We're bidding for a steering servo for a large maker of radio-controlled cars, to be sold as the spare for their 1/18 crawlers and trucks. It's the small type that hobby people call the 9 g class. They'd take 200,000 a year and they reopen the price every year, so this is a cheap product and has to stay one. The whole bag, with one horn and the screws, should weigh no more than 12 g.

It has to drop into their present chassis: an opening of 23.5 by 12.8 mm, two 2 mm screws 28 mm apart, at most 19 mm below the mounting face and 18 mm above it with the horn screwed on. Owners swap horns, so the output is the usual 20-tooth spline, 4.7 mm across. The steering rods are 0.9 mm wire, and people want to hook them anywhere from 5 to 13 mm out, in steps of 2.5 mm or less. The receiver is up to 140 mm away and takes the normal three-pin plug at 2.54 mm pitch. It gives 4.8 to 6 V and the usual servo pulse. On 4.8 V we need 1 kg at 10 mm at stall, a third of that for long spells, 60 degrees in 0.15 s, and 90 degrees of travel each way. Free play at the horn must stay under 5 degrees. A wheel jammed for a moment on 6 V mustn't break anything. It's used outdoors, in damp air, from -10 to 50 °C.

We're a plastics moulding shop. Our toolroom builds plain two-part tools with no side cores, and assembly is hand work at a bench, so things should go together in straight lines with a screwdriver and a soldering iron.

# The design

**1. Start from the hole in the chassis**

One kilogram at 10 mm is 9.8 N × 10 mm = 98 N mm at stall on 4.8 V. Stall torque rises with voltage, so the parts must survive 98 × 6/4.8 = 123 N mm. The 23.5 by 12.8 mm opening allows a case of 23 by 12.4 mm. With 1 mm walls, that leaves a room of 21 by 10.4 mm, which decides most of the layout.

**2. Fold the gears onto two shaft lines**

A brushed motor of 8 by 10 by 12 mm stands upright at one end, with the output at the other. Four reductions on separate shafts in a row would need 5.6 + 6 + 6 + 6 = 23.6 mm between the end shafts, more than the room's length. So the train folds back and forth. Gears 1 and 3 share a steel pin, while gear 2 and the output share the line of the position sensor. Motor and output are then 11.6 mm apart.

The sensor is a potentiometer directly under the output, turning one to one with it. Driving it through a gear of its own would add that gear's backlash to every reading.

**3. Four reductions, 185 to 1**

- **Torque:** the motor gives 0.85 mN m at stall on 4.8 V. With an estimated 63 % getting through four greased stages, 0.85 × 185 × 0.63 = 99 mN m.
- **Speed:** 14,000 rpm / 185 is 454 degrees a second. Less an eighth for grease, that is 397, or 60 degrees in 0.15 s.
- **Long spells:** the bridge drives in full pulses, so a third of the torque takes the 0.3 A stall current for a third of the time. That is 0.3² × 16 ohm / 3 = 0.48 W of heat, against 1.4 W at stall.

The first stage is 9:47 at module 0.2; the other three are 7:23 at module 0.4. Three stages in all would save a gear, but the last two would then be about 7:42. At module 0.4 that is a 16.8 mm wheel in a 10.4 mm room. A module small enough to fit would thin the teeth where the load is highest.

Seven teeth undercut easily. At a 20 degree pressure angle they would need a profile shift of 1.1 − 7 sin²20°/2 = 0.69 module, which leaves sharp tips. At 27.5 degrees, 0.35 is enough.

Faces widen with torque: 1, 1, 2 and 4.2 mm. The last mesh carries 123/4.6 = 27 N on 6 V. I estimate 42 MPa at its tooth roots, before the notch effect. Acetal yields at about 65 MPa, and 48 when at 50 °C. Metal gears would give more margin, but not at this price. Acetal also keeps its size in damp air. The motor pinion is nylon, which runs well against acetal in the fastest mesh.

**4. Hold the play down with close plain bearings**

Backlash in the teeth alone gives 0.7 degrees at the horn, mostly from the last pair: 0.04/4.6 rad = 0.5 degrees. The rest comes from the bearings, so they run close: 0.03 mm on the diameter in the three gear bores and 0.05 mm round the output journal. At the stated limits the tightest fit still has 0.01 mm.

The hardened 1.2 by 13 mm pin sits 2.6 mm deep in the middle case and ends in a blind socket in the top cover, so it is held at both ends. Gear 2 runs on the potentiometer's 1.5 mm brass shaft, which also steadies the foot of the output gear.

**5. Keep end knocks out of the sensor**

A push on the horn goes through the output gear into gear 2, and from there into two pads on the gear deck, after 0.04 mm. The sensor's shaft slides in its keyed pocket and stops 0.25 mm short of the floor, so a push reaches it only as the pocket's light drag, an estimated 5 N. Side loads still reach it, as it carries gear 2 and the output gear's foot. A pull is taken by a collar under the top cover.

A lug on the output gear meets two stops in the turret 5 degrees past each end of travel. On 6 V it carries 123/4.15 = 30 N over about 1.2 mm², or 25 MPa. It stands on top of the gear, so the cover can be lowered straight over it.

**6. Three shells with the working deck in the middle**

A tub with a lid would need a separate plate for the gears. Here the middle case is that plate: gears go in from above; motor, sensor and board from below. Its seats set the gear centres in one moulding.

The mounting tabs, output bearing and stops are all in the top cover, so the output's place over the chassis screws does not depend on a seam. The mounting screws have plain 3.5 mm heads, which clear the radius at the root of each tab by 0.2 mm; 4.8 mm flange heads would ride about 0.2 mm up it. Four 1.2 by 20 mm screws pull the stack together from below, entering the top cover by 4.1 mm. All three shells are ABS and open along the shaft direction, so no tool needs a side core.

**7. A board that replaces the wiring**

The 0.8 mm board lies on the motor's end cap. Two motor tags and three sensor legs pass through it and are soldered on its open face, so the only wires inside are the lead's own three. It carries the pulse controller and a bridge of 1 A transistors; the stalled motor draws at most 6/16 = 0.38 A.

The lead leaves through the lower seam and, as the servo goes into the chassis, turns down into a groove in the end of the bottom cover. Without the groove, its 1.1 mm cores would not fit past an opening only 0.5 mm longer than the case. The groove is 0.9 mm deep, so they have 0.9 + 0.5 = 1.4 mm on the way in, and 0.9 + 0.25 = 1.15 mm once the screws hold the case in the middle.

Jaws on the two shells squeeze the cores to 0.85 mm, and two staggered ridges bite in. As the groove leaves only about 0.5 mm of the lower jaw, the cores are also glued to the bottom cover, to keep a tug off the solder.

**8. The horn**

The nylon horn has six 1 mm holes from 4.5 to 14.5 mm out, 2 mm apart. Its socket is slightly free at the mouth and 0.06 mm tight at its floor, so it goes on by thumb and has no slack.

**Making**

- Moulded in ABS: top cover, middle case, bottom cover. Walls are about 1 mm, and 0.5 mm behind the lead's groove, with draft along the draw.
- Moulded in acetal: gears 1, 2 and 3, each wheel and pinion in one shot, and the output gear.
- Moulded in nylon: motor pinion and horn.
- Bearing bores are formed by core pins that can be lapped to size at first shots.
- Made as a populated board: two-sided FR4.
- Bought: motor, potentiometer, gear pin, lead, plug and contacts, all screws.

**Assembly and service**

1. Press the pinion onto the motor shaft and the gear pin into the middle case.
2. Push the potentiometer into its crush ribs from below, then glue in the motor.
3. Drop on the board, with its lead and plug attached, and solder five joints.
4. Drop on gears 1, 2 and 3 in turn, each greased in its bore and underneath. Centre the potentiometer and slide on the output gear, lug toward the lead end.
5. Grease the teeth and lower the top cover.
6. Put a drop of glue in the notch of the bottom cover, lay the lead in it, close the cover and drive four screws.
7. Sweep the travel, and bag with horn and screws.

The same four screws open it to change a gear; the bottom cover then stays on the lead. The motor is glued and soldered, so it is not a service part.

**Check against the brief**

- Chassis opening and screws: met for the case, 23 by 12.4 mm, for the holes, 28 mm apart, and for the screw heads. The lead is to be tested: its 1.1 mm cores have 1.4 mm to pass the opening, but they bend sharply out of the seam, and the glued joint has to stand a tug.
- Depth below the mounting face: met; 16.5 mm of the 19 allowed, as the screw heads stand 0.1 mm out of the base.
- Height above it: met; 16.2 mm to the top of the horn screw, against 18.
- Spline, plug and rod positions: met; 20 teeth on 4.7 mm, three ways at 2.54 mm, and 1 mm holes for the 0.9 mm wire that span 5 to 13 mm in steps of 2 mm.
- Lead: met; about 165 mm with the plug, for a receiver up to 140 mm away.
- Mass: not shown yet; 10.3 g with horn and screws is usual for the class, and the parts as drawn, with the lead, come to about 11 g. That is too near the 12 g limit for an estimate, so the full bag is to be weighed.
- Stall torque and speed: to be tested; both calculate to the target with no margin. If either falls short, it takes a stronger motor, as another ratio only trades one for the other.
- A third of the torque for long spells: to be tested for heat.
- Travel: met by the mechanism; 90 degrees each way, stops at 95. Whether the usual pulse commands all of it is to be tested.
- Free play: to be tested, and missed at the worst limits. I estimate 2 degrees at nominal fits and about 4 with every bearing at its loosest. The position zones of the two seats can also set the last pair 0.09 mm too far apart, which adds 2 × 0.09 × tan 27.5° / 4.6 rad = 1.2 degrees and passes 5. Those zones or the bearing limits must be tightened before release.
- Brief jam on 6 V: missed in mid-swing, where a jammed wheel can strip a tooth. Before release, the steering needs a servo saver that carries 98 N mm and gives way before the teeth do; none is drawn yet, and the buyer must say which cars have one. For the rest it has to go in our horn, where its height and the room it leaves for the rods are still to be checked, and an owner who swaps horns loses it. A jam from standstill is to be tested, hot: the last teeth have little margin at 50 °C, and the brass shaft sees an estimated 230 MPa.
- Outdoors, -10 to 50 °C: to be tested. There are no seals, so it will not stand puddles.
- Supply of 4.8 to 6 V and servo pulse: to be tested on the populated board.
- Two-part tools and straight-line assembly: met, as every moulded part opens along the shaft direction. Screwdriver and soldering iron alone: missed; the pinion and gear pin also need a small hand press, and the motor and lead need glue. The shop has yet to agree to both.
- Cheap to make: not costed; that has to be done, at 200,000 a year, before the bid.

Two more weak spots stay open. There is no slip clutch, so a crash or a full-speed run into a stop can strip a tooth. The servo saver must be sized for the crash too, and the controller must be set to halt the gear short of the stops. There is no brake either, so the steering goes limp without a signal; the buyer must say whether the cars can allow that.

design.py (build123d, millimetres) builds the pieces and their assembly, and ends with product, the parts list, where each made piece names the folder of its shop programs. Its other words: bodies: what moves as one, the first standing still; joins: how the copies of a body hold; joints: a tree, each at 0 in the pose drawn; stops: copies that meet at the end of a range; couples: gears, screws, belts and cables; cables: drawn only; order: each copy with the way it comes from, and how far; show: about six seconds of the product at work; beside: lies by the product; yearly: how many are made in a year; spec: the ratings, loads, sizes and flows of such a product; drives: what moves each axis; tools: tool points with their payload; tolerances: datums, sizes and fits that matter, by piece. Part 1 of 2:

FILE: design.py
"""Micro RC servo, 9 g class, 1 kg cm, with its horn and three screws."""
import math

from build123d import *


# The servo's own axes: Z from the base to the spline, X from the lead end to the motor end.

# ---- Case
CASE_L = 23
CASE_W = 12.4
CORNER_R, EDGE_R = 1, 0.25
BOTTOM_H, MIDDLE_H, TOP_H = 6, 10.4, 6.8
DECK_BEVEL = 1
TAB_SPAN, TAB_T, TAB_ROOT_R = 32, 2.3, 0.6
TAB_PITCH, TAB_HOLE_D, TAB_SLOT_W = 28, 2.1, 1.1  # 9 g servo bay, 23.5 x 12.8
TURRET_H, LOBE_R = 4, 3
TURRET_R = 5.95
SCREW_INSET, RECESS_R, RECESS_DEPTH = 1.6, 1.1, 0.5
WALL, FLOOR, TURRET_WALL = 1, 1.1, 0.92
DRAFT, RIB_DRAFT, SHUT_DRAFT = 0.5, 1, 3
INSIDE_R, LEAD_IN = 0.25, 0.3
BOTTOM_POST_LEG, MIDDLE_POST_LEG, TOP_POST_LEG = 2.3, 3.7, 3  # corner posts that take the case screws
LIP_L, LIP_T, LIP_H, LIP_PLAY, LIP_PITCH = 3, 0.9, 0.6, 0.06, 11.4  # lips that locate the top cover
WELL_R, WELL_DEPTH = 5.1, 0.5  # gear 1 runs in a well in the gear deck
CASE_SCREW_D, CASE_SCREW_L, CASE_SCREW_THREAD = 1.2, 20, 6
SCREW_HOLE_D, PILOT_D, PILOT_DEPTH = 1.35, 1, 5

SEAM_Z = BOTTOM_H + MIDDLE_H
WELL_Z = SEAM_Z - WELL_DEPTH
TURRET_Z = SEAM_Z + TOP_H + TURRET_H
ROOM_L, ROOM_W = CASE_L - 2 * WALL, CASE_W - 2 * WALL
SCREW_X, SCREW_Y = CASE_L / 2 - SCREW_INSET, CASE_W / 2 - SCREW_INSET
SCREW_PLACES = [(i * SCREW_X, j * SCREW_Y) for i in (-1, 1) for j in (-1, 1)]
LEAN = math.tan(math.radians(DRAFT))

# ---- Gear train, 185 to 1: module, pinion teeth, wheel teeth, wheel face, pressure angle, backlash of the pair
# The four gears are acetal, which keeps its size in the damp; the motor's pinion is nylon. All run in grease.
# Stalled on 6 V, the roots of the last three stages carry 20, 30 and 42 MPa; acetal yields at 65, and at 48 when at 50 C.
# The contact ratios are 1.21 to 1.31, and over 1.1 with all bearing play taken up.
# Every pair has a tenth of its module or more of backlash, so the moulded teeth run free with close bearings and short centres.
STAGES = [(0.2, 9, 47, 1, 25, 0.06), (0.4, 7, 23, 1, 27.5, 0.04), (0.4, 7, 23, 2, 27.5, 0.04), (0.4, 7, 23, 4.2, 27.5, 0.04)]
SHIFT = 0.35  # plus on pinions, minus on wheels
PINION_ADDENDUM, WHEEL_ADDENDUM = 0.85, 1.1  # in modules: the pinions' tips keep a land, and the wheels' make up the overlap
ROOT_CLEARANCE, ROOT_ROUND = 0.06, 0.08  # under the mate's tip; height of the round in a pinion's root
RATIOS = [wheel / pinion for _, pinion, wheel, *_ in STAGES]
CENTRES = [module * (pinion + wheel) / 2 for module, pinion, wheel, *_ in STAGES]
FACES = [stage[3] for stage in STAGES]
OUTPUT_X = -5.4
PIN_X = OUTPUT_X + CENTRES[3]
MOTOR_X = PIN_X + CENTRES[0]
PIN_D, PIN_L = 1.2, 13  # gears 1 and 3 spin on it
POT_SHAFT_D = 1.5  # carries gear 2 and the foot of the output gear: 230 MPa at the most, stalled on 6 V
RUNNING_PLAY, JOURNAL_PLAY = 0.03, 0.05  # on the diameter: round a metal shaft, and round the moulded journal
BORE_LIMITS, BEARING_LIMITS, JOURNAL_LIMITS = [-0.02, 0.05], [-0.02, 0.075], [-0.055, 0.02]
SEAT_POSITION = 0.09  # zone for the seats of pin and potentiometer, which set the centres of the last three stages
GEAR_BORES = [shaft + RUNNING_PLAY for shaft in (PIN_D, POT_SHAFT_D, PIN_D)]
PIN_HOLE_D, PIN_SOCKET_D, PIN_GRIP = 1.19, 1.21, 2.6  # a light press only: the two blind sockets shut the pin in
THRUST_BOSS_R, THRUST_BOSS_H = 1.5, 0.1  # under gear 1
THRUST_PAD_D, THRUST_PAD_Y = 1.1, 2.15  # a push on the spline goes through gear 2's hub into these pads
THRUST_GAP = 0.02  # grease between the gears of a stack, and under it
WHEEL_GAP, END_PLAY, HEAD_ROOM, REST_GAP = 0.25, 0.05, 0.15, 0.25
COLLAR_D, COLLAR_H = 6, 0.1  # a pull on the spline goes through this collar into the top cover
DIMPLE_D, DIMPLE_DEPTH, DIMPLE_X = 1.4, 0.4, (2.6, 3.2, 2.6)  # sinks the gate's stub under gears 1, 2 and 3
PINION_H, PINION_BORE = 1.7, 0.78
PIN_Z = WELL_Z + THRUST_BOSS_H - PIN_GRIP
PINION_Z = WELL_Z
GEAR_1_Z = WELL_Z + THRUST_BOSS_H + THRUST_GAP
GEAR_2_Z = GEAR_1_Z + FACES[0] + WHEEL_GAP
GEAR_3_Z = GEAR_2_Z + FACES[1] + WHEEL_GAP
OUTPUT_Z = GEAR_3_Z + FACES[2] + WHEEL_GAP
BEARING_Z = OUTPUT_Z + FACES[3] + COLLAR_H + HEAD_ROOM  # underside of the output bearing and of the pin's socket

# ---- Output
SPLINE_D, SPLINE_H = 4.7, 3
SPLINE_TEETH, SPLINE_DEPTH = 20, 0.25  # 20-tooth micro servo spline
JOURNAL_D, BEARING_BOSS_R = 4.8, 3.35
BEARING_D = JOURNAL_D + JOURNAL_PLAY
HORN_PILOT_D, HORN_PILOT_DEPTH = 1.9, 4.4
CORING_R, CORING_DEPTH = (1.7, 2.8), 2
TRAVEL, OVERTRAVEL = 90, 5  # each way from centre: commanded, and on to the stop
LUG_R, LUG_ANGLE, LUG_H = (3.45, 4.85), 26, 1.15  # meets a stop over 1.2 mm2: 25 MPa when stalled on 6 V
STOP_ANGLE, WEB_ANGLE = 16, 48
FLAT_DEPTH, FLAT_L = 0.3, 1.8  # on the potentiometer's shaft
KEY_L = 3.5  # the shaft slides in the output gear and stops short of the pocket's floor, so it passes on no thrust
KEY_RIB_D, KEY_RIB_PITCH, KEY_CRUSH = 0.3, 0.6, 0.05  # ribs that bear lightly on the flat

# ---- Motor and potentiometer
MOTOR_D, MOTOR_FLATS, MOTOR_L, MOTOR_CAP_L, MOTOR_FACE_T = 10, 8, 12, 1.8, 0.5
MOTOR_BOSS_D, MOTOR_BOSS_H, MOTOR_TAIL_H = 3.6, 0.6, 0.5
MOTOR_SHAFT_D, KNURL_D, KNURL_RIDGES = 0.8, 0.88, 8
GLUE_GAP, LOCATING_PLAY = 0.08, 0.02
ARMATURE_D, ARMATURE_L, ARMATURE_Z, ARMATURE_SLOT, AIR_GAP, COMMUTATOR_D = 6.4, 5, -2, 0.7, 0.2, 2
MOTOR_TAG_Y, MOTOR_TAG_W = 3.4, 0.8
TAG_T, TAG_PROUD = 0.3, 0.6  # the motor's tags and the potentiometer's legs reach through the board
POT_D, POT_H, POT_SEAT_D = 9, 3.5, 9.15
CRUSH_RIBS, CRUSH_RIB_D, CRUSH = 6, 1, 0.1  # crush ribs in the seat, and how far they give
POT_BUSH_D, WIPER_D, WIPER_T = 3, 6.4, 1.1
POT_PEG_D, POT_PEG_R = 1.2, 3.2
POT_LEG_X, POT_LEG_W, POT_LEG_PITCH, POT_LEG_ROOT = (3.4, 5.5), 0.6, 1.8, 0.8  # each leg is cranked toward the motor
MOUNT_Z = WELL_Z - WALL  # both bear on the underside of the gear deck
PARTITION_T = 1.2
PARTITION_X = MOTOR_X - MOTOR_FLATS / 2 - GLUE_GAP - PARTITION_T  # its face toward the potentiometer
RELIEF_D, RELIEF_X, RELIEF_Y = 2, -0.15, 4  # cores out the wall beside the potentiometer

# ---- Lead clamp: the jaws of the two lower shells squeeze the cores by a quarter, two ridges bite into them, and glue holds them in the notch
CORE_D = 1.1
JAW_L, JAW_W = 1.45, 4.8
NOTCH_W, NOTCH_DEPTH = 3.6, 0.85
RIDGE_R, RIDGE_H, RIDGE_STEP = 0.25, 0.2, 0.4  # one on the middle case, and one on the bottom cover a step further in
GROOVE_W, GROOVE_DEPTH = 3.8, 0.9  # down the end of the bottom cover: the lead lies in it to pass the chassis opening
JAW_X = JAW_L - CASE_L / 2  # the jaws' inner end

# ---- Board: it lies on the motor's end cap, round its tail boss, soldered to the two tags and the three legs
BOARD_T, BOARD_PLAY = 0.8, 0.3
BOARD_Z = MOUNT_Z - MOTOR_L - BOARD_T
LEDGE_LEG, LEDGE_Z = 4.7, BOARD_Z - HEAD_ROOM  # corner ledges catch board and motor in a knock
POST_L, POST_T, POST_H = 2.6, 1.08, 1  # posts that locate the bottom cover
TAIL_HOLE_D, LEAD_HOLE_D, POT_HOLE_D, MOTOR_HOLE_D = 3.8, 0.6, 0.9, 1.1
LEAD_HOLE_X, LEAD_HOLE_PITCH, LEAD_BEND_R = -2.6, 1.4, 3 * CORE_D
LEAD_HOLES = [(LEAD_HOLE_X, k * LEAD_HOLE_PITCH) for k in (1, 0, -1)]  # ground, supply, signal
POT_HOLES = [(OUTPUT_X + POT_LEG_X[1], k * POT_LEG_PITCH) for k in (1, 0, -1)]  # high end, wiper, low end
MOTOR_HOLES = [(MOTOR_X, k * MOTOR_TAG_Y) for k in (1, -1)]

# ---- Horn
HUB_D, HORN_TIP_R, HORN_TIP_X, HORN_ROOT_W = 7.4, 2, 14, 6.2
HUB_H, SOCKET_DEPTH, ARM_T, HUB_PROUD = 4.2, 2.5, 1.4, 0.2
HORN_BORE_D, COUNTERBORE_D, COUNTERBORE_DEPTH = 2.7, 5, 0.8
LINK_HOLE_D, LINK_HOLES, LINK_PITCH, LINK_FIRST = 1, 6, 2, 4.5
SPLINE_FIT = (0.02, -0.06)  # on the diameter: the socket is free at its mouth and tight at its floor, a thumb's push
HORN_EDGE_R = 0.15
ARM_Z = HUB_H - HUB_PROUD - ARM_T

# ---- Plug: JR servo plug, three sockets at 2.54 for 0.64 square pins
PLUG_L, PLUG_W, PLUG_T, PLUG_PITCH, PLUG_BEVEL = 13.6, 7.8, 2.4, 2.54, 0.3
PLUG_STEP_L, PLUG_STEP_T = 4.8, 0.35
WINDOW_X, WINDOW_L, WINDOW_W = 4.4, 4.4, 1.9
LATCH_L, LATCH_W, LATCH_T, LATCH_NOSE = 2.8, 1.1, 0.3, 0.8
CONTACT_W, CONTACT_L, CONTACT_X, CRIMP_L, CONTACT_PLAY = 1.6, 11.3, 1.4, 2.5, 0.04
PIN_SQUARE, MOUTH_W = 0.64, 0.9

# ---- Loose screws: thread, length, pitch, diameter over the head
MOUNT_SCREW = (2, 7, 0.8, 3.5)  # the head clears the radius at the root of the tab
HORN_SCREW = (2.3, 4, 0.9, 4.5)  # enters the spline by 3.1 and only keeps the horn on; the teeth take the torque

Z = (0, 0, 1)
UP = (Align.CENTER, Align.CENTER, Align.MIN)
DOWN = (Align.CENTER, Align.CENTER, Align.MAX)
AHEAD = (Align.MIN, Align.CENTER, Align.CENTER)


def polar(radius, degrees):
    return radius * math.cos(math.radians(degrees)), radius * math.sin(math.radians(degrees))


def level(z):
    return Plane.XY.offset(z)


def tooth_outline(stage, count, shift, addendum, mate_addendum, first):
    """Involute teeth with round roots; the first tooth points at the angle first."""
    module, *_, pressure_angle, backlash = STAGES[stage]
    alpha = math.radians(pressure_angle)
    pitch_r = module * count / 2
    base_r, tip_r = pitch_r * math.cos(alpha), pitch_r + module * (shift + addendum)
    foot_r = pitch_r + module * (shift - mate_addendum)
    root_r = foot_r - ROOT_CLEARANCE
    thickness = module * (math.pi / 2 + 2 * shift * math.tan(alpha)) - backlash / 2

    def half_angle(r):
        roll = math.acos(min(base_r / r, 1))
        return math.degrees(thickness / 2 / pitch_r + math.tan(alpha) - alpha - math.tan(roll) + roll)

    start_r = max(base_r, foot_r)
    radii = [start_r + (tip_r - start_r) * (k / 4) ** 1.5 for k in range(5)]
    step, foot, round_r = 360 / count, half_angle(start_r), min(start_r, root_r + ROOT_ROUND)
    with BuildLine() as tooth:
        for side in (-1, 1):
            Spline([polar(r, side * half_angle(r)) for r in radii])
            if round_r < start_r:
                Line(polar(round_r, side * foot), polar(start_r, side * foot))
        ThreePointArc(polar(tip_r, -half_angle(tip_r)), (tip_r, 0), polar(tip_r, half_angle(tip_r)))
        ThreePointArc(polar(round_r, foot), polar(root_r, step / 2), polar(round_r, step - foot))
    return Face(Wire([edge.rotate(Axis.Z, first + k * step) for k in range(count) for edge in tooth.edges()]))


def pinion_outline(stage, toward):
    """A tooth points toward the mating wheel."""
    return tooth_outline(stage, STAGES[stage][1], SHIFT, PINION_ADDENDUM, WHEEL_ADDENDUM, toward)


def wheel_outline(stage, toward):
    """A gap points toward the mating pinion."""
    count = STAGES[stage][2]
    return tooth_outline(stage, count, -SHIFT, WHEEL_ADDENDUM, PINION_ADDENDUM, toward + 180 / count)


def spline_outline(diameter):
    """Serrations with flat crests and roots."""
    step, crest, root = 360 / SPLINE_TEETH, diameter / 2, diameter / 2 - SPLINE_DEPTH
    tooth = [(root, -0.4), (crest, -0.12), (crest, 0.12), (root, 0.4)]
    with BuildSketch() as outline:
        Polygon([polar(r, step * (k + f)) for k in range(SPLINE_TEETH) for r, f in tooth], align=None)
    return outline.sketch


def room_outline(leg):
    """The inside of a shell, with a screw post across each corner."""
    with BuildSketch() as outline:
        Rectangle(ROOM_L, ROOM_W)
        chamfer(outline.vertices(), leg)
    return outline.sketch


def motor_outline(play=0.0):
    with BuildSketch() as outline:
        Circle(MOTOR_D / 2 + play)
        Rectangle(MOTOR_FLATS + 2 * play, 2 * MOTOR_D, mode=Mode.INTERSECT)
    return outline.sketch


def sector_outline(radii, middle, angle):
    a, b = middle - angle / 2, middle + angle / 2
    with BuildSketch() as outline:
        with BuildLine():
            for r in radii:
                ThreePointArc(polar(r, a), polar(r, middle), polar(r, b))
            for end in (a, b):
                Line(polar(radii[0], end), polar(radii[1], end))
        make_face()
    return outline.sketch


def keyed_outline():
    """The flatted tip of the potentiometer shaft."""
    with BuildSketch() as outline:
        Circle(POT_SHAFT_D / 2)
        with Locations((POT_SHAFT_D - FLAT_DEPTH, 0)):
            Rectangle(POT_SHAFT_D, 2 * POT_SHAFT_D, mode=Mode.SUBTRACT)
    return outline.sketch


def screw_channels(places, width):
    """Grooves that guide the case screws, each open toward the inside of the shell."""
    length = SCREW_INSET
    with BuildSketch() as outline:
        for x, y in places:
            inward = math.degrees(math.atan2(-math.copysign(1, y), -math.copysign(1, x)))
            with Locations(Location((x, y), inward)), Locations((length / 2, 0)):
                SlotCenterToCenter(length, width)
    return outline.sketch


def lead_post_places(inset):
    """Middles of the two screw posts at the lead end, moved inward; X of each runs along the post."""
    x, y = ROOM_L / 2 - BOTTOM_POST_LEG / 2 - inset / math.sqrt(2), ROOM_W / 2 - BOTTOM_POST_LEG / 2 - inset / math.sqrt(2)
    return [Location((-x, side * y), side * 45) for side in (-1, 1)]


def pocket(outline, mouth_z, depth):
    """The steel of a drafted pocket, rounded at its floor."""
    with BuildPart(mode=Mode.PRIVATE) as steel:
        with BuildSketch(level(mouth_z)):
            add(outline)
        extrude(amount=depth, taper=DRAFT)
        fillet(steel.edges().group_by(Axis.Z)[-1 if depth > 0 else 0], INSIDE_R)
    return steel.part


def ridge_outline():
    """The section of a ridge that bites into the lead, standing on y = 0."""
    with BuildSketch() as outline:
        with Locations((0, RIDGE_H - RIDGE_R)):
            Circle(RIDGE_R)
    return outline.sketch


def tab_root_blend():
    """The blend from each tab up into the cover's end wall; it runs out round the corners."""
    sunk = (TAB_T + TAB_ROOT_R) * LEAN + END_PLAY / 2
    with BuildPart(mode=Mode.PRIVATE) as blend:
        with BuildSketch(level(TAB_T)):
            RectangleRounded(CASE_L - 2 * sunk, CASE_W - 2 * sunk, CORNER_R - sunk)
        extrude(amount=2 * TAB_ROOT_R)
        with Locations((0, 0, TAB_T)):
            Box(2 * TAB_SPAN, 2 * CASE_W, WALL, align=DOWN)
        fillet(blend.faces().filter_by(Plane.XY).sort_by(Axis.Z)[1].inner_wires()[0].edges(), TAB_ROOT_R)
        with BuildSketch():
            RectangleRounded(TAB_SPAN, CASE_W, CORNER_R)
        extrude(amount=TOP_H, taper=DRAFT, mode=Mode.INTERSECT)
    return blend.part


def make_top_cover():
    """Origin: middle of the seam face."""
    deck, ceiling, bearing = TOP_H - WALL, TURRET_Z - TURRET_WALL - SEAM_Z, BEARING_Z - SEAM_Z
    with BuildPart() as cover:
        with BuildSketch():
            RectangleRounded(CASE_L, CASE_W, CORNER_R)
        extrude(amount=TOP_H, taper=DRAFT)
        fillet(cover.edges().group_by(Axis.Z)[-1], EDGE_R)
        with BuildSketch(Plane.XZ):
            with Locations((CASE_L / 2, TOP_H)):
                RegularPolygon(DECK_BEVEL, 4)
        extrude(amount=CASE_W, both=True, mode=Mode.SUBTRACT)
        # Tabs
        with BuildSketch():
            RectangleRounded(TAB_SPAN, CASE_W, CORNER_R)
        extrude(amount=TAB_T, taper=DRAFT)
        add(tab_root_blend())
        for side in (-1, 1):
            with BuildSketch(level(TAB_T)):
                with Locations((side * TAB_PITCH / 2, 0)):
                    Circle(TAB_HOLE_D / 2)
                with Locations((side * TAB_SPAN / 2, 0)):
                    Rectangle(TAB_SPAN - TAB_PITCH, TAB_SLOT_W)
            extrude(amount=-TAB_T, taper=DRAFT, mode=Mode.SUBTRACT)
        # Turret and lobe
        with BuildSketch(level(TOP_H - EDGE_R)) as turret:
            for x, radius in ((OUTPUT_X, TURRET_R), (PIN_X, LOBE_R)):
                with Locations((x, 0)):
                    Circle(radius)
            fillet(turret.vertices().filter_by(lambda corner: abs(corner.Y) > LOBE_R / 2), EDGE_R)
        extrude(amount=TURRET_H + EDGE_R, taper=DRAFT)
        fillet(cover.edges().group_by(Axis.Z)[-1], EDGE_R)
        # Gear room, its ceiling bevelled under the deck's bevel
        with BuildSketch(mode=Mode.PRIVATE) as room:
            add(room_outline(TOP_POST_LEG))
            fillet(room.vertices(), 2 * INSIDE_R)
        add(pocket(room.sketch, 0, deck), mode=Mode.SUBTRACT)
        with BuildSketch(Plane.XZ):
            with Locations((ROOM_L / 2, deck)):
                RegularPolygon(DECK_BEVEL / 2, 4)
        extrude(amount=ROOM_W / 2 - TOP_POST_LEG + DECK_BEVEL, both=True)
        for x, radius, top in ((OUTPUT_X, TURRET_R, ceiling), (PIN_X, LOBE_R, bearing)):
            with BuildSketch(level(deck - INSIDE_R)):
                with Locations((x, 0)):
                    Circle(radius - TURRET_WALL)
            extrude(amount=top - deck + INSIDE_R, taper=DRAFT, mode=Mode.SUBTRACT)
        # Output bearing, its web to the pin's socket, and the two stops
        stop = 180 - TRAVEL - OVERTRAVEL - (LUG_ANGLE + STOP_ANGLE) / 2
        with BuildSketch(level(ceiling)):
            with Locations((OUTPUT_X, 0)):
                Circle(BEARING_BOSS_R)
                for middle, angle in ((0, WEB_ANGLE), (stop, STOP_ANGLE), (-stop, STOP_ANGLE)):
                    add(sector_outline((BEARING_D / 2, TURRET_R - TURRET_WALL / 2), middle, angle))
        extrude(amount=bearing - ceiling)
        for x, diameter, depth in ((OUTPUT_X, BEARING_D, TURRET_H), (PIN_X, PIN_SOCKET_D, PIN_Z + PIN_L + HEAD_ROOM - BEARING_Z)):
            with Locations((x, 0, bearing)):
                Cylinder(diameter / 2, depth, align=UP, mode=Mode.SUBTRACT)
                Cone((diameter + LEAD_IN) / 2, diameter / 2, LEAD_IN / 2, align=UP, mode=Mode.SUBTRACT)
        # Pilots for the case screws
        with Locations(*SCREW_PLACES):
            Cylinder(PILOT_D / 2, PILOT_DEPTH, align=UP, mode=Mode.SUBTRACT)
            Cone(SCREW_HOLE_D / 2, PILOT_D / 2, LEAD_IN, align=UP, mode=Mode.SUBTRACT)
    return cover.part


def make_middle_case():
    """Origin: middle of the lower seam face."""
    deck, well = MOUNT_Z - BOTTOM_H, WELL_Z - BOTTOM_H
    with BuildPart() as case:
        with BuildSketch():
            RectangleRounded(CASE_L, CASE_W, CORNER_R)
        extrude(amount=MIDDLE_H, taper=DRAFT)
        # Motor pocket
        with BuildSketch(mode=Mode.PRIVATE) as bay:
            play = GLUE_GAP + deck * LEAN
            with Locations((MOTOR_X, 0)):
                add(motor_outline(play))
                Rectangle(MOTOR_FLATS / 2 + play, MOTOR_D + 2 * play, align=(Align.MAX, Align.CENTER))
            fillet(bay.vertices().group_by(Axis.X)[0] + bay.vertices().group_by(Axis.X)[-1], 2 * INSIDE_R)
        add(pocket(bay.sketch, 0, deck), mode=Mode.SUBTRACT)
        # Room for legs and lead, ending at the clamp's upper jaw, and the potentiometer's seat above it
        with BuildSketch() as room:
            add(room_outline(MIDDLE_POST_LEG))
            with Locations((JAW_X, 0)):
                Rectangle(CASE_L, CASE_W, align=(Align.MAX, Align.CENTER), mode=Mode.SUBTRACT)
            with Locations((PARTITION_X, 0)):
                Rectangle(CASE_L, CASE_W, align=(Align.MIN, Align.CENTER), mode=Mode.SUBTRACT)
            fillet(room.vertices(), 2 * INSIDE_R)
        extrude(amount=deck - POT_H, taper=DRAFT, mode=Mode.SUBTRACT)
        with BuildSketch(level(deck - POT_H)):
            with Locations((OUTPUT_X, 0)):
                Circle(POT_SEAT_D / 2)
                with PolarLocations((POT_D + CRUSH_RIB_D) / 2 - CRUSH, CRUSH_RIBS, 180 / CRUSH_RIBS):
                    Circle(CRUSH_RIB_D / 2, mode=Mode.SUBTRACT)
        extrude(amount=POT_H, mode=Mode.SUBTRACT)
        with Locations((OUTPUT_X, 0, deck - POT_H)):
            Cone((POT_SEAT_D + LOCATING_PLAY) / 2, (POT_D - LEAD_IN) / 2, 2 * LEAD_IN, align=UP, mode=Mode.SUBTRACT)
        with BuildSketch(level(deck - POT_H)):
            with Locations((RELIEF_X, 0)), GridLocations(0, 2 * RELIEF_Y, 1, 2):
                Circle(RELIEF_D / 2)
        extrude(amount=POT_H, taper=DRAFT, mode=Mode.SUBTRACT)
        # Ways for the case screws: holes at the lead end, open grooves beside the motor
        with Locations(*SCREW_PLACES[:2]):
            Cone(SCREW_HOLE_D / 2 + MIDDLE_H * LEAN, SCREW_HOLE_D / 2, MIDDLE_H, align=UP, mode=Mode.SUBTRACT)
        extrude(screw_channels(SCREW_PLACES[2:], SCREW_HOLE_D + 2 * MIDDLE_H * LEAN), amount=deck, taper=DRAFT, mode=Mode.SUBTRACT)
        with Locations(*SCREW_PLACES[2:]):
            Cylinder(SCREW_HOLE_D / 2, MIDDLE_H, align=UP, mode=Mode.SUBTRACT)
        # Lips that locate the top cover
        with BuildSketch(level(MIDDLE_H)):
            inset = 2 * LIP_PLAY + LIP_T
            with GridLocations(ROOM_L - inset, 0, 2, 1):
                Rectangle(LIP_T, LIP_L)
            with GridLocations(LIP_PITCH, ROOM_W - inset, 2, 2):
                Rectangle(LIP_L, LIP_T)
        extrude(amount=LIP_H, taper=RIB_DRAFT)
        chamfer(case.edges().group_by(Axis.Z)[-1], LEAD_IN / 2)
        # Gear deck: well, thrust boss and pads, seats for motor boss, bush, peg and pin
        with Locations((PIN_X, 0, well)):
            Cylinder(WELL_R, WELL_DEPTH, align=UP, mode=Mode.SUBTRACT)
            Cylinder(THRUST_BOSS_R, THRUST_BOSS_H, align=UP)
        with BuildSketch(level(MIDDLE_H)):
            with Locations((OUTPUT_X, 0)), GridLocations(0, 2 * THRUST_PAD_Y, 1, 2):
                Circle(THRUST_PAD_D / 2)
        extrude(amount=GEAR_2_Z - THRUST_GAP - SEAM_Z, taper=RIB_DRAFT)
        for x, diameter in ((MOTOR_X, MOTOR_BOSS_D), (OUTPUT_X, POT_BUSH_D), (OUTPUT_X - POT_PEG_R, POT_PEG_D)):
            with Locations((x, 0, deck)):
                Cylinder((diameter + LOCATING_PLAY) / 2, WALL + WELL_DEPTH, align=UP, mode=Mode.SUBTRACT)
                Cone((diameter + LEAD_IN) / 2, (diameter + LOCATING_PLAY) / 2, LEAD_IN, align=UP, mode=Mode.SUBTRACT)
        with Locations((PIN_X, 0, well + THRUST_BOSS_H)):
            Cylinder(PIN_HOLE_D / 2, PIN_GRIP, align=DOWN, mode=Mode.SUBTRACT)
            Cone(PIN_HOLE_D / 2, (PIN_HOLE_D + LEAD_IN) / 2, LEAD_IN, align=DOWN, mode=Mode.SUBTRACT)
        # Posts that locate the bottom cover
        with BuildSketch():
            with Locations(*lead_post_places(LIP_PLAY + LIP_T / 2)):
                Rectangle(POST_L, LIP_T)
            with Locations((PARTITION_X + POST_T / 2, 0)), GridLocations(0, ROOM_W - 2 * LIP_PLAY - POST_T, 1, 2):
                Rectangle(POST_T, POST_T)
        extrude(amount=-POST_H, taper=RIB_DRAFT)
        chamfer(case.edges().group_by(Axis.Z)[0], LEAD_IN / 2)
        # Ridge on the upper jaw
        with BuildSketch(Plane.XZ):
            with Locations(Location((JAW_X - JAW_L / 2, 0), 180)):
                add(ridge_outline())
        extrude(amount=(NOTCH_W - LEAD_IN) / 2, both=True)
    return case.part


def make_bottom_cover():
    """Origin: middle of the base."""
    with BuildPart() as cover:
        with BuildSketch(level(BOTTOM_H)):
            RectangleRounded(CASE_L, CASE_W, CORNER_R)
        extrude(amount=-BOTTOM_H, taper=DRAFT)
        fillet(cover.edges().group_by(Axis.Z)[0], EDGE_R)
        # Corner recesses for the screw heads
        with BuildSketch():
            with GridLocations(2 * (SCREW_X + RECESS_R), 2 * (SCREW_Y + RECESS_R), 2, 2):
                RectangleRounded(4 * RECESS_R, 4 * RECESS_R, RECESS_R)
        extrude(amount=RECESS_DEPTH, mode=Mode.SUBTRACT)
        # Board room, with a lead-in at its mouth
        with BuildSketch(mode=Mode.PRIVATE) as room:
            add(room_outline(BOTTOM_POST_LEG))
            fillet(room.vertices(), 2 * INSIDE_R)
        add(pocket(room.sketch, BOTTOM_H, FLOOR - BOTTOM_H), mode=Mode.SUBTRACT)
        chamfer(cover.faces().sort_by(Axis.Z)[-1].inner_wires()[0].edges(), LEAD_IN)
        # Corner ledges under the board, which also back the screw recesses
        for end in (-1, 1):
            with BuildSketch(level(FLOOR)):
                x, y = (CASE_L - WALL) / 2, (CASE_W - WALL) / 2
                Polygon([(end * x, y - LEDGE_LEG), (end * x, y), (end * (x - LEDGE_LEG), y)][::end], align=None)
                mirror(about=Plane.XZ)
            extrude(amount=LEDGE_Z - FLOOR, dir=Z, taper=DRAFT)
        # Lower jaw of the lead's clamp: a pad on the end wall, the notch and a ridge
        with BuildSketch(level(FLOOR)):
            with Locations((JAW_X + BOTTOM_H * LEAN / 2, 0)):
                Rectangle(JAW_L - WALL / 2, JAW_W, align=(Align.MAX, Align.CENTER))
        extrude(amount=BOTTOM_H - FLOOR, taper=DRAFT)
        with BuildSketch(level(BOTTOM_H)):
            with Locations((JAW_X - JAW_L / 2, 0)):
                Rectangle(2 * JAW_L, NOTCH_W)
        extrude(amount=-NOTCH_DEPTH, taper=SHUT_DRAFT, mode=Mode.SUBTRACT)
        with BuildSketch(Plane.XZ):
            with Locations((JAW_X - JAW_L / 2 + RIDGE_STEP, BOTTOM_H - NOTCH_DEPTH)):
                add(ridge_outline())
        extrude(amount=NOTCH_W / 2, both=True)
        # Groove for the lead, from the notch down to the base
        with BuildSketch():
            with Locations((GROOVE_DEPTH + BOTTOM_H * LEAN - CASE_L / 2, 0)):
                Rectangle(2 * JAW_L, GROOVE_W, align=(Align.MAX, Align.CENTER))
        extrude(amount=BOTTOM_H, taper=DRAFT, mode=Mode.SUBTRACT)
        # Grooves and holes for the case screws
        extrude(level(BOTTOM_H) * screw_channels(SCREW_PLACES, SCREW_HOLE_D + 3 * BOTTOM_H * LEAN), amount=LEDGE_Z - BOTTOM_H, taper=DRAFT, mode=Mode.SUBTRACT)
        with Locations(*SCREW_PLACES):
            Cone(SCREW_HOLE_D / 2, SCREW_HOLE_D / 2 + BOTTOM_H * LEAN, BOTTOM_H, align=UP, mode=Mode.SUBTRACT)
    return cover.part


def make_motor_pinion():
    with BuildPart() as pinion:
        extrude(pinion_outline(0, 180), amount=PINION_H, dir=Z)
        Cylinder(PINION_BORE / 2, PINION_H, align=UP, mode=Mode.SUBTRACT)
    return pinion.part


def compound_gear(stage, wheel_toward, pinion_toward, height):
    """The wheel of one stage under the pinion of the next. Origin: the wheel's underside."""
    bore_r = GEAR_BORES[stage] / 2
    with BuildPart() as gear:
        extrude(wheel_outline(stage, wheel_toward), amount=FACES[stage], dir=Z)
        extrude(pinion_outline(stage + 1, pinion_toward), amount=height, dir=Z)
        Cylinder(bore_r, height, align=UP, mode=Mode.SUBTRACT)
        Cone(bore_r + LEAD_IN / 2, bore_r, LEAD_IN, align=UP, mode=Mode.SUBTRACT)
        with Locations((DIMPLE_X[stage], 0)):
            Cone(DIMPLE_D / 2, (DIMPLE_D - DIMPLE_DEPTH) / 2, DIMPLE_DEPTH, align=UP, mode=Mode.SUBTRACT)
    return gear.part


def make_gear_1():
    return compound_gear(0, 0, 180, GEAR_3_Z - THRUST_GAP - GEAR_1_Z)


def make_gear_2():
    return compound_gear(1, 0, 0, OUTPUT_Z - THRUST_GAP - GEAR_2_Z)


def make_gear_3():
    return compound_gear(2, 180, 180, BEARING_Z - HEAD_ROOM - GEAR_3_Z)


def make_output_gear():
    """Origin: the wheel's underside."""
    face, neck = FACES[3], TURRET_Z - OUTPUT_Z
    with BuildPart() as gear:
        # Wheel, thrust collar, journal and stop lug
        extrude(wheel_outline(3, 0), amount=face, dir=Z)
        with Locations((0, 0, face)):
            Cylinder(COLLAR_D / 2, COLLAR_H, align=UP)
            Cylinder(JOURNAL_D / 2, neck - face, align=UP)
        extrude(sector_outline(LUG_R, 180, LUG_ANGLE), amount=face + LUG_H)
        # Spline
        with BuildSketch(level(neck)):
            add(spline_outline(SPLINE_D))
        extrude(amount=SPLINE_H)
        with BuildSketch(Plane.XZ):
            r, z = SPLINE_D / 2, neck + SPLINE_H
            Polygon((r - LEAD_IN, z), (r + LEAD_IN, z - 2 * LEAD_IN), (r + LEAD_IN, z), align=None)
        revolve(axis=Axis.Z, mode=Mode.SUBTRACT)
        # Pilot for the horn screw, keyed pocket and coring
        with BuildSketch(level(neck + SPLINE_H)):
            Circle(HORN_PILOT_D / 2)
        extrude(amount=-HORN_PILOT_DEPTH, taper=DRAFT, mode=Mode.SUBTRACT)
        with BuildSketch():  # two ribs on the flat keep the potentiometer free of lash
            add(keyed_outline())
            with Locations((POT_SHAFT_D / 2 - FLAT_DEPTH - KEY_CRUSH + KEY_RIB_D / 2, 0)), GridLocations(0, KEY_RIB_PITCH, 1, 2):
                Circle(KEY_RIB_D / 2, mode=Mode.SUBTRACT)
        extrude(amount=KEY_L + REST_GAP, mode=Mode.SUBTRACT)
        Cylinder(POT_SHAFT_D / 2, KEY_L - FLAT_L + REST_GAP, align=UP, mode=Mode.SUBTRACT)
        Cone((POT_SHAFT_D + LEAD_IN) / 2, POT_SHAFT_D / 2, LEAD_IN, align=UP, mode=Mode.SUBTRACT)
        with BuildSketch(Plane.XZ):
            (a, b), lean = CORING_R, CORING_DEPTH * math.tan(math.radians(RIB_DRAFT))
            Polygon((a, 0), (b, 0), (b - lean, CORING_DEPTH), (a + lean, CORING_DEPTH), align=None)
        revolve(axis=Axis.Z, mode=Mode.SUBTRACT)
    return gear.part


def make_horn():
    """Origin: the mouth of the splined socket."""
    with BuildPart() as horn:
        with BuildSketch(level(ARM_Z)):
            Circle(HUB_D / 2)
        extrude(amount=-ARM_Z, taper=RIB_DRAFT)
        with BuildSketch(level(ARM_Z)):
            Circle(HUB_D / 2)
        extrude(amount=HUB_H - ARM_Z, taper=RIB_DRAFT)
        fillet(horn.edges().group_by(Axis.Z)[-1], HORN_EDGE_R)
        with BuildSketch(level(ARM_Z), mode=Mode.PRIVATE) as outline:
            flank = math.degrees(math.acos((HORN_ROOT_W / 2 - HORN_TIP_R) / HORN_TIP_X))
            (x0, y0), (x1, y1) = polar(HORN_ROOT_W / 2, flank), polar(HORN_TIP_R, flank)
            with BuildLine():
                for side in (-1, 1):
                    Line((x0, side * y0), (HORN_TIP_X + x1, side * y1))
                ThreePointArc((x0, y0), (-HORN_ROOT_W / 2, 0), (x0, -y0))
                ThreePointArc((HORN_TIP_X + x1, -y1), (HORN_TIP_X + HORN_TIP_R, 0), (HORN_TIP_X + x1, y1))
            make_face()
        with BuildPart(mode=Mode.PRIVATE) as arm:
            extrude(outline.sketch, amount=ARM_T, dir=Z, taper=RIB_DRAFT)
            fillet(arm.edges().group_by(Axis.Z)[-1], HORN_EDGE_R)
        add(arm.part)
        sections = [level(z) * spline_outline(SPLINE_D + fit) for z, fit in zip((0, SOCKET_DEPTH), SPLINE_FIT)]
        loft(sections, ruled=True, mode=Mode.SUBTRACT)
        Cone(SPLINE_D / 2 + LEAD_IN / 2, SPLINE_D / 2 - LEAD_IN, 1.5 * LEAD_IN, align=UP, mode=Mode.SUBTRACT)
        Cylinder(HORN_BORE_D / 2, HUB_H, align=UP, mode=Mode.SUBTRACT)
        with BuildSketch(level(HUB_H)):
            Circle(COUNTERBORE_D / 2)
        extrude(amount=-COUNTERBORE_DEPTH, taper=SHUT_DRAFT, mode=Mode.SUBTRACT)
        with Locations(*[(LINK_FIRST + k * LINK_PITCH, 0, ARM_Z) for k in range(LINK_HOLES)]):
            Cylinder(LINK_HOLE_D / 2, ARM_T, align=UP, mode=Mode.SUBTRACT)
    return horn.part


def board_corners():
    """The board's outline, cut back at the four screw posts."""
    x0, x1, y = JAW_X + BOARD_PLAY, ROOM_L / 2 - BOARD_PLAY, ROOM_W / 2 - BOARD_PLAY
    reach = (ROOM_L + ROOM_W) / 2 - BOTTOM_POST_LEG - BOARD_PLAY * math.sqrt(2)
    half = [(x1, reach - x1), (reach - y, y), (y - reach, y), (x0, reach + x0)]
    return half + [(x, -y) for x, y in half[::-1]]


def make_control_board():
    with BuildPart() as board:
        with BuildSketch():
            Polygon(board_corners(), align=None)
            for places, diameter in (([(MOTOR_X, 0)], TAIL_HOLE_D), (MOTOR_HOLES, MOTOR_HOLE_D), (POT_HOLES, POT_HOLE_D), (LEAD_HOLES, LEAD_HOLE_D)):
                with Locations(*places):
                    Circle(diameter / 2, mode=Mode.SUBTRACT)
        extrude(amount=BOARD_T)
    return board.part


def make_gear_pin():
    with BuildPart() as pin:
        Cylinder(PIN_D / 2, PIN_L, align=UP)
        chamfer(pin.edges().filter_by(GeomType.CIRCLE), PIN_D / 10)
    return pin.part


def make_motor_stator():
    """Steel can with its magnets and front bush. Origin: the front face."""
    can = MOTOR_L - MOTOR_CAP_L
    with BuildPart() as stator:
        extrude(motor_outline(), amount=-can)
        fillet(stator.edges().group_by(Axis.Z)[-1], LEAD_IN)
        Cylinder(MOTOR_BOSS_D / 2, MOTOR_BOSS_H, align=UP)
        with Locations((0, 0, -MOTOR_FACE_T)):
            Cylinder(ARMATURE_D / 2 + AIR_GAP, can, align=DOWN, mode=Mode.SUBTRACT)
        Cylinder((MOTOR_SHAFT_D + RUNNING_PLAY) / 2, MOTOR_L, mode=Mode.SUBTRACT)
    return stator.part


def make_motor_end_cap():
    """Brush holder with the rear bush and two solder tags. Origin: the motor's front face."""
    with BuildPart() as cap:
        with BuildSketch(level(-MOTOR_L)):
            add(motor_outline())
        extrude(amount=MOTOR_CAP_L)
        with Locations((0, 0, -MOTOR_L)):
            Cylinder(MOTOR_BOSS_D / 2, MOTOR_TAIL_H, align=DOWN)
            with GridLocations(0, 2 * MOTOR_TAG_Y, 1, 2):
                Box(MOTOR_TAG_W, TAG_T, BOARD_T + TAG_PROUD, align=DOWN)
            Cylinder((MOTOR_SHAFT_D + RUNNING_PLAY) / 2, MOTOR_CAP_L, align=UP, mode=Mode.SUBTRACT)
    return cap.part


def make_motor_rotor():
    """Knurled shaft, three-pole armature and commutator. Origin: the motor's front face."""
    with BuildPart() as rotor:
        with Locations((0, 0, END_PLAY - MOTOR_L)):
            Cylinder(MOTOR_SHAFT_D / 2, MOTOR_L - END_PLAY + PINION_Z + PINION_H - MOUNT_Z, align=UP)
        chamfer(rotor.edges().filter_by(GeomType.CIRCLE), MOTOR_SHAFT_D / 8)
        with BuildSketch(level(PINION_Z - MOUNT_Z)):
            Polygon([polar((MOTOR_SHAFT_D - END_PLAY if k % 2 else KNURL_D) / 2, k * 180 / KNURL_RIDGES) for k in range(2 * KNURL_RIDGES)], align=None)
        extrude(amount=PINION_H - LEAD_IN)
        with BuildSketch(level(ARMATURE_Z)):
            Circle(ARMATURE_D / 2)
            with PolarLocations(ARMATURE_D / 2, 3):
                Rectangle(ARMATURE_D / 2, ARMATURE_SLOT, mode=Mode.SUBTRACT)
        extrude(amount=-ARMATURE_L)
        with Locations((0, 0, -MOTOR_FACE_T - END_PLAY)):
            Cylinder(COMMUTATOR_D / 2, MOTOR_L - MOTOR_CAP_L - MOTOR_FACE_T - 2 * END_PLAY, align=DOWN)
    return rotor.part


def make_potentiometer_body():
    """Housing with its bush, peg and three legs. Origin: the face that bears under the gear deck."""
    with BuildPart() as body:
        Cylinder(POT_D / 2, POT_H, align=DOWN)
        chamfer(body.edges().group_by(Axis.Z)[-1], LEAD_IN)
        Cylinder(POT_BUSH_D / 2, WALL, align=UP)
        with Locations((-POT_PEG_R, 0)):
            Cylinder(POT_PEG_D / 2, WALL, align=UP)
        (root, foot), knee = POT_LEG_X, -POT_H - POT_LEG_ROOT
        way = [(root, -POT_H), (root, knee), (foot, knee + root - foot), (foot, BOARD_Z - TAG_PROUD - MOUNT_Z)]
        for _, y in POT_HOLES:
            with BuildSketch(Plane.XZ.offset(y)):
                Polygon([(x - TAG_T / 2, z) for x, z in way] + [(x + TAG_T / 2, z) for x, z in way[::-1]], align=None)
            extrude(amount=POT_LEG_W / 2, both=True)
        with Locations((0, 0, -POT_H / 2)):
            Cylinder(WIPER_D / 2 + AIR_GAP, WIPER_T + 2 * END_PLAY, mode=Mode.SUBTRACT)
        Cylinder((POT_SHAFT_D + RUNNING_PLAY) / 2, 2 * POT_H, mode=Mode.SUBTRACT)
    return body.part


def make_potentiometer_shaft():
    """Wiper disc and shaft with a flatted tip. Origin as for the body."""
    flat = OUTPUT_Z + KEY_L - FLAT_L - MOUNT_Z
    with BuildPart() as shaft:
        with Locations((0, 0, -POT_H)):
            Cylinder(POT_SHAFT_D / 2, POT_H + flat, align=UP)
        with Locations((0, 0, -POT_H / 2)):
            Cylinder(WIPER_D / 2, WIPER_T)
        with BuildSketch(level(flat)):
            add(keyed_outline())
        extrude(amount=FLAT_L)
        chamfer(shaft.edges().group_by(Axis.Z)[-1], POT_SHAFT_D / 10)
    return shaft.part


def screw(diameter, length, head_d, head_h, pitch=0):
    """A pointed screw with a domed head and a cross recess; with a pitch, its coarse thread is cut."""
    r, point = diameter / 2, 0.75 * diameter
    with BuildPart() as part:
        with BuildSketch(Plane.XZ):
            Polygon((0, 0), (0, -length), (r / 5, -length), (r, point - length), (r, 0), align=None)
        revolve(axis=Axis.Z)
        if pitch:
            start, depth = -length - pitch / 2, 0.15 * diameter
            with BuildPart(mode=Mode.PRIVATE) as groove:
                with BuildLine() as helix:
                    Helix(pitch, pitch, r)
                with BuildSketch(Plane.XZ):
                    Polygon((r - depth, -0.2 * pitch), (r + 0.02, -0.45 * pitch), (r + 0.02, 0.45 * pitch), (r - depth, 0.2 * pitch), align=None)
                sweep(path=helix.line, is_frenet=True)
            for turn in range(round(length / pitch) + 1):
                with Locations((0, 0, start + turn * pitch)):
                    add(groove.part, mode=Mode.SUBTRACT)
        with BuildSketch(Plane.XZ):
            rim, crown = (head_d / 2, 0.3 * head_h), (0.15 * head_d, head_h)
            with BuildLine():
                Polyline(crown, (0, head_h), (0, 0), (head_d / 2, 0), rim)
                RadiusArc(crown, rim, head_d / 2)
            make_face()
        revolve(axis=Axis.Z)
        for plane in (Plane.XZ, Plane.YZ):
            with BuildSketch(plane):
                Polygon((-0.3 * head_d, head_h), (-0.08 * head_d, 0.2 * head_h), (0.08 * head_d, 0.2 * head_h), (0.3 * head_d, head_h), align=None)
            extrude(amount=0.07 * head_d, both=True, mode=Mode.SUBTRACT)
    return part.part


def make_case_screw():
    return screw(CASE_SCREW_D, CASE_SCREW_L, 2, 0.6)


def make_mounting_screw():
    diameter, length, pitch, head_d = MOUNT_SCREW
    return screw(diameter, length, head_d, 1.3, pitch=pitch)


def make_horn_screw():
    diameter, length, pitch, head_d = HORN_SCREW
    return screw(diameter, length, head_d, 1.5, pitch=pitch)


def make_plug_housing():
    """X from the wire end to the mouth, Z across the three ways. Origin: middle of the wire end."""
    with BuildPart() as plug:
        Box(PLUG_L, PLUG_T, PLUG_W, align=AHEAD)
        chamfer(plug.edges().filter_by(Axis.X).group_by(Axis.Y)[0], PLUG_BEVEL)
        with Locations((0, (PLUG_T + PLUG_STEP_T) / 2, 0)):
            Box(PLUG_STEP_L, PLUG_STEP_T, PLUG_W, align=AHEAD)
        with Locations(*[(0, 0, k * PLUG_PITCH) for k in (-1, 0, 1)]):
            Box(CONTACT_X + CONTACT_L, CONTACT_W + CONTACT_PLAY, CONTACT_W + CONTACT_PLAY, align=AHEAD, mode=Mode.SUBTRACT)
            Box(PLUG_L, MOUTH_W, MOUTH_W, align=AHEAD, mode=Mode.SUBTRACT)
            # A window over each contact, with the latch that keeps it in
            with Locations((WINDOW_X, -PLUG_T / 2, 0)):
                Box(WINDOW_L, PLUG_T / 2, WINDOW_W, align=AHEAD, mode=Mode.SUBTRACT)
                with Locations((0, LATCH_T / 2 + END_PLAY, 0)):
                    Box(LATCH_L, LATCH_T, LATCH_W, align=AHEAD)
                with Locations((LATCH_L - LATCH_NOSE, LATCH_T + END_PLAY, 0)):
                    Box(LATCH_NOSE, 2 * LATCH_T, LATCH_W, align=AHEAD)
    return plug.part


def make_socket_contact():
    """Crimp barrel, neck for the latch, and box socket. Origin as for the housing."""
    with BuildPart() as contact:
        with Locations((CONTACT_X, 0, 0)):
            Box(CONTACT_L, CONTACT_W, CONTACT_W, align=AHEAD)
        with BuildSketch(Plane.YZ.offset(CONTACT_X)):
            Circle(CORE_D / 2)
        extrude(amount=CRIMP_L, mode=Mode.SUBTRACT)
        with Locations((WINDOW_X, -CONTACT_W / 2, 0)):
            Box(LATCH_L + END_PLAY, CONTACT_W / 2, CONTACT_W, align=AHEAD, mode=Mode.SUBTRACT)
        with Locations((WINDOW_X + WINDOW_L - LATCH_NOSE, 0, 0)):
            Box(CONTACT_L, PIN_SQUARE, PIN_SQUARE, align=AHEAD, mode=Mode.SUBTRACT)
    return contact.part


SERVO = Location(Plane((0, 0, CASE_W / 2), x_dir=(0, -1, 0), z_dir=(-1, 0, 0)))
PLUG = Pos(48.4, 8.6, PLUG_W / 2) * Rot(0, 0, 2)
HORN_LEAN = math.degrees(math.atan(ARM_Z / (HORN_TIP_X + HORN_TIP_R - HUB_D / 2)))
HORN = Pos(-7.4, -41.2, 0) * Rot(0, HORN_LEAN, 1) * Pos(-HUB_D / 2, 0, 0)


def lying(x, y, heading, size):
    diameter, length, _, head_d = size
    lean = math.atan((head_d - diameter) / 2 / (length - 0.75 * diameter))
    lean = min(lean, math.atan((head_d / 2 - diameter / 10) / length))
    return Pos(x, y, head_d / 2 * math.cos(lean)) * Rot(0, 0, heading) * Rot(0, math.degrees(lean) - 90, 0)


def in_servo(x, y, z):
    return [round(v, 3) for v in (SERVO * Pos(x, y, z)).position]


def along_servo(x, y, z):
    return [-z, -x, y]


# The lead's middle core: x, y, z, and the ribbon's twist (0: brown on top)
LEAD_WAY = [
    (-5.3, 13.5, 6.2, 0), (-3.9, 16.1, 6.2, 0), (-1, 17.7, 6.3, 0), (4.4, 17.8, 6.5, 0), (11.2, 15.6, 6.6, 5), (18.2, 11.5, 6.4, 10),
    (24, 7.2, 5.9, 15), (28.1, 1.3, 5.3, 22), (30.4, -6.1, 4.4, 28), (31.1, -13.4, 3.4, 30), (30.9, -18, 2.6, 25), (29.4, -20.4, 2, -15),
    (27.4, -19.4, 1.6, -70), (26.3, -16.4, 1.3, -105), (24.1, -9.8, 1.2, -115), (20.8, -0.9, 1.2, -120), (17, 7.6, 1.3, -125), (14, 15.4, 1.4, -135),
    (12.7, 19.8, 1.6, -150), (13.4, 22.3, 1.7, -165), (16, 22.6, 1.7, -180), (22.6, 19.3, 1.8, -180), (32.4, 14, 2.1, -180), (40.8, 10.3, 2.9, -180),
]


def lead_core(k):
    """Core k (0 brown, 1 red, 2 orange), from its hole in the board to its crimp in the plug."""
    side, z = 1 - k, BOTTOM_H - NOTCH_DEPTH / 2
    way = [Vector(p[:3]) for p in LEAD_WAY]
    # Inside, it rises from the board in an arch of slack and runs into the clamp
    top = BOARD_Z + BOARD_T
    inside = [(*LEAD_HOLES[k], top), (LEAD_HOLE_X - LEAD_BEND_R, side * CORE_D, top + LEAD_BEND_R), (JAW_X, side * CORE_D, z), (-CASE_L / 2, side * CORE_D, z)]
    points = [Vector(in_servo(*at)) for at in inside]
    ends = [(PLUG * Pos(x, 0, -side * PLUG_PITCH)).position for x in (-0.5, CONTACT_X + CRIMP_L)]
    for before, at, after, (*_, twist) in zip([Vector(in_servo(-CASE_L / 2, 0, z))] + way, way, way[1:] + [PLUG.position], LEAD_WAY):
        ahead = (after - before).normalized()
        right = ahead.cross(Vector(0, 0, 1)).normalized()
        points.append(at + (right.cross(ahead) * math.cos(math.radians(twist)) + right * math.sin(math.radians(twist))) * side * CORE_D)
    points += ends
    ways = [((b - at).normalized() + (at - a).normalized()).normalized() for a, at, b in zip(points, points[1:], points[2:])]
    ways = [Vector(along_servo(0, 0, 1)), *ways, (points[-1] - points[-2]).normalized()]
    ways[1:4], ways[-2] = [Vector(along_servo(-1, 0, 0))] * 3, ways[-1]
    return [["case", [round(v, 2) for v in p], [round(v, 3) for v in w]] for p, w in zip(points, ways)]

if __name__ == "__main__":
    case_screw, mounting_screw, contact = make_case_screw(), make_mounting_screw(), make_socket_contact()
    motor, pot = SERVO * Pos(MOTOR_X, 0, MOUNT_Z), SERVO * Pos(OUTPUT_X, 0, MOUNT_Z)
    assembly = Compound(children=[
        SERVO * Pos(0, 0, BOTTOM_H) * make_middle_case(),  # Middle case-1
        SERVO * Pos(0, 0, SEAM_Z) * make_top_cover(),  # Top cover-1
        SERVO * make_bottom_cover(),  # Bottom cover-1
        *[SERVO * Pos(x, y, RECESS_DEPTH) * Rot(180, 0, 0) * case_screw for x, y in SCREW_PLACES],  # Case screw
        SERVO * Pos(PIN_X, 0, PIN_Z) * make_gear_pin(),  # Gear pin-1
        motor * make_motor_stator(),  # Motor stator-1
        motor * make_motor_end_cap(),  # Motor end cap-1
        motor * make_motor_rotor(),  # Motor rotor-1
        SERVO * Pos(MOTOR_X, 0, PINION_Z) * make_motor_pinion(),  # Motor pinion-1
        SERVO * Pos(PIN_X, 0, GEAR_1_Z) * make_gear_1(),  # Gear 1-1
        SERVO * Pos(OUTPUT_X, 0, GEAR_2_Z) * make_gear_2(),  # Gear 2-1
        SERVO * Pos(PIN_X, 0, GEAR_3_Z) * make_gear_3(),  # Gear 3-1
        SERVO * Pos(OUTPUT_X, 0, OUTPUT_Z) * make_output_gear(),  # Output gear-1
        pot * make_potentiometer_body(),  # Potentiometer body-1
        pot * make_potentiometer_shaft(),  # Potentiometer shaft-1
        SERVO * Pos(0, 0, BOARD_Z) * make_control_board(),  # Control board-1
        PLUG * make_plug_housing(),  # Plug housing-1
        *[PLUG * Pos(0, 0, k * PLUG_PITCH) * contact for k in (-1, 0, 1)],  # Socket contact
        HORN * make_horn(),  # Horn-1
        lying(-15.5, -19.1, 3, HORN_SCREW) * make_horn_screw(),  # Horn screw-1
        lying(-15.2, -26.1, 3, MOUNT_SCREW) * mounting_screw,  # Mounting screw-1
        lying(-13.9, -33.1, 1, MOUNT_SCREW) * mounting_screw,  # Mounting screw-2
    ])

MOTOR = "brushed DC motor 8 x 10 x 12, 4.8 V, 14000 rpm, 0.85 mN m, 16 ohm, knurled shaft, board tags"
POTENTIOMETER = f"servo potentiometer 5 kohm, 9 mm, 220 degrees, flatted {POT_SHAFT_D} mm brass shaft, board legs"
SERVO_PLUG = "JR servo plug, 3-pin, 2.54 pitch, crimped"
SHAFT_WAY, BASE_WAY = along_servo(0, 0, 1), along_servo(0, 0, -1)
STALL_TORQUE = 0.098  # N m: 1 kg cm
END_STOPS = [-TRAVEL - OVERTRAVEL, TRAVEL + OVERTRAVEL]
CASE_SCREWS = [f"Case screw-{k}" for k in (1, 2, 3, 4)]
CONTACTS = [f"Socket contact-{k}" for k in (1, 2, 3)]


def hinge(name, x, z):
    return {"name": name, "type": "hinge", "on": "case", "moves": name, "at": in_servo(x, 0, z), "axis": SHAFT_WAY}


product = {
    "name": "Micro RC servo, 9 g, 1 kg cm",
    "yearly": 200000,
    "pieces": {
        "Top cover": {"folder": "top_cover", "material": "ABS", "finish": "#25282d plastic"},
        "Middle case": {"folder": "middle_case", "material": "ABS", "finish": "#25282d plastic"},
        "Bottom cover": {"folder": "bottom_cover", "material": "ABS", "finish": "#25282d plastic"},
        "Motor pinion": {"folder": "motor_pinion", "material": "PA6", "finish": "#e4e6d6 plastic"},
        "Gear 1": {"folder": "gear_1", "material": "acetal (POM)", "finish": "#e4e6d6 plastic"},
        "Gear 2": {"folder": "gear_2", "material": "acetal (POM)", "finish": "#e4e6d6 plastic"},
        "Gear 3": {"folder": "gear_3", "material": "acetal (POM)", "finish": "#e4e6d6 plastic"},
        "Output gear": {"folder": "output_gear", "material": "acetal (POM)", "finish": "#d5d9c3 plastic"},
        "Horn": {"folder": "horn", "material": "PA6", "finish": "#202226 plastic"},
        "Control board": {"folder": "control_board", "material": "FR4", "finish": "green plastic"},
        "Gear pin": {"bought": f"gear shaft {PIN_D} x {PIN_L}, hardened and ground, length within 0.05", "material": "stainless steel 420", "finish": "steel", "grams": 0.11},
        "Motor stator": {"bought": MOTOR, "material": "steel", "finish": "zinc steel", "grams": 1.8},
        "Motor end cap": {"bought": MOTOR, "material": "PA6-GF30", "finish": "black plastic", "grams": 0.25},
        "Motor rotor": {"bought": MOTOR, "material": "steel", "finish": "copper", "grams": 0.95},
        "Potentiometer body": {"bought": POTENTIOMETER, "material": "bakelite", "finish": "black plastic", "grams": 0.4},
        "Potentiometer shaft": {"bought": POTENTIOMETER, "material": "brass", "finish": "brass", "grams": 0.2},
        "Plug housing": {"bought": SERVO_PLUG, "material": "PBT-GF30", "finish": "#25282d plastic", "grams": 0.2},
        "Socket contact": {"bought": SERVO_PLUG, "material": "phosphor bronze", "finish": "nickel", "grams": 0.06},
        "Case screw": {"bought": "pan-head tapping screw PA 1.2x20, cross recess, nickel plated", "material": "steel", "finish": "nickel", "grams": 0.17,
                       "threads": [{"male": True, "d": CASE_SCREW_D, "pitch": -0.4, "from": [0, 0, CASE_SCREW_THREAD - CASE_SCREW_L], "to": [0, 0, -CASE_SCREW_L]}]},
        "Horn screw": {"bought": "pan-head tapping screw PA 2.3x4, cross recess, nickel plated", "material": "steel", "finish": "nickel", "grams": 0.2},
        "Mounting screw": {"bought": "pan-head tapping screw PA 2x7, cross recess, nickel plated", "material": "steel", "finish": "nickel", "grams": 0.17},
    },
    "bodies": {
        "case": ["Middle case-1"],
        "output": ["Output gear-1", "Potentiometer shaft-1"],
        "gear 3": ["Gear 3-1"],
        "gear 2": ["Gear 2-1"],
        "gear 1": ["Gear 1-1"],
        "rotor": ["Motor rotor-1", "Motor pinion-1"],
    },
    "joins": [
        ["Gear pin-1", "Middle case-1", "press"],  # from just tight to just free over a lot, and held by the sockets' floors
        ["Potentiometer body-1", "Middle case-1", "press"],  # on six crush ribs
        ["Motor stator-1", "Middle case-1", "glue"],
        ["Motor pinion-1", "Motor rotor-1", "press"],  # on the knurl
        ["Output gear-1", "Potentiometer shaft-1", "press"],  # tight only at the two ribs on the flat, and slides at about 5 N
        ["Control board-1", "Motor end cap-1", "solder"],  # two tags
        ["Control board-1", "Potentiometer body-1", "solder"],  # three legs
    ],
    "joints": [
        {**hinge("output", OUTPUT_X, TURRET_Z - WALL), "range": END_STOPS},
        hinge("gear 3", PIN_X, GEAR_3_Z),
        hinge("gear 2", OUTPUT_X, GEAR_2_Z),
        hinge("gear 1", PIN_X, GEAR_1_Z),
        hinge("rotor", MOTOR_X, MOUNT_Z),
    ],
    "stops": [{"joint": "output", "at": end, "between": ["Output gear-1", "Top cover-1"]} for end in END_STOPS],
    "couples": [
        {"follows": "gear 3", "drive": "output", "ratio": -RATIOS[3], "between": ["Gear 3-1", "Output gear-1"]},
        {"follows": "gear 2", "drive": "gear 3", "ratio": -RATIOS[2], "between": ["Gear 2-1", "Gear 3-1"]},
        {"follows": "gear 1", "drive": "gear 2", "ratio": -RATIOS[1], "between": ["Gear 1-1", "Gear 2-1"]},
        {"follows": "rotor", "drive": "gear 1", "ratio": -RATIOS[0], "between": ["Motor pinion-1", "Gear 1-1"]},
    ],
    # On 4.8 V: 0.85 mN m x 185 x 0.63 at stall, a third of it lasting; 14,000 rpm / 185, less an eighth for the grease, is 60 degrees in 0.15 s
    "drives": [{"joint": "output", "by": ["Motor stator-1", "Motor rotor-1"], "rated": 0.033, "peak": STALL_TORQUE, "speed": 400, "brake": False}],
    "tools": [{"on": "Output gear-1", "at": in_servo(OUTPUT_X, 0, TURRET_Z + SPLINE_H / 2), "payload_kg": 1}],
    # Supply: 4.8 to 6 V from the receiver, 0.38 A at stall on 6 V, on the red and brown cores to J1; the pulse comes on the orange core.
    # Motor: MOSFET bridge Q1 to Q4 (1 A), one diagonal at a time, switched by the controller U1; its two tags stand in the board at M1.
    # Potentiometer: 2.5 V, 0.4 mA from U1's regulator, wiper to U1; its three legs stand in the board at RV1.
    # There is no brake and no stop circuit: between drive pulses, and without a signal, the whole bridge is off and the motor coasts.
    "cables": [{"d": CORE_D, "finish": f"{colour} plastic", "through": lead_core(k)} for k, colour in enumerate(("#5e3b35", "#c8322a", "#eba91e"))],
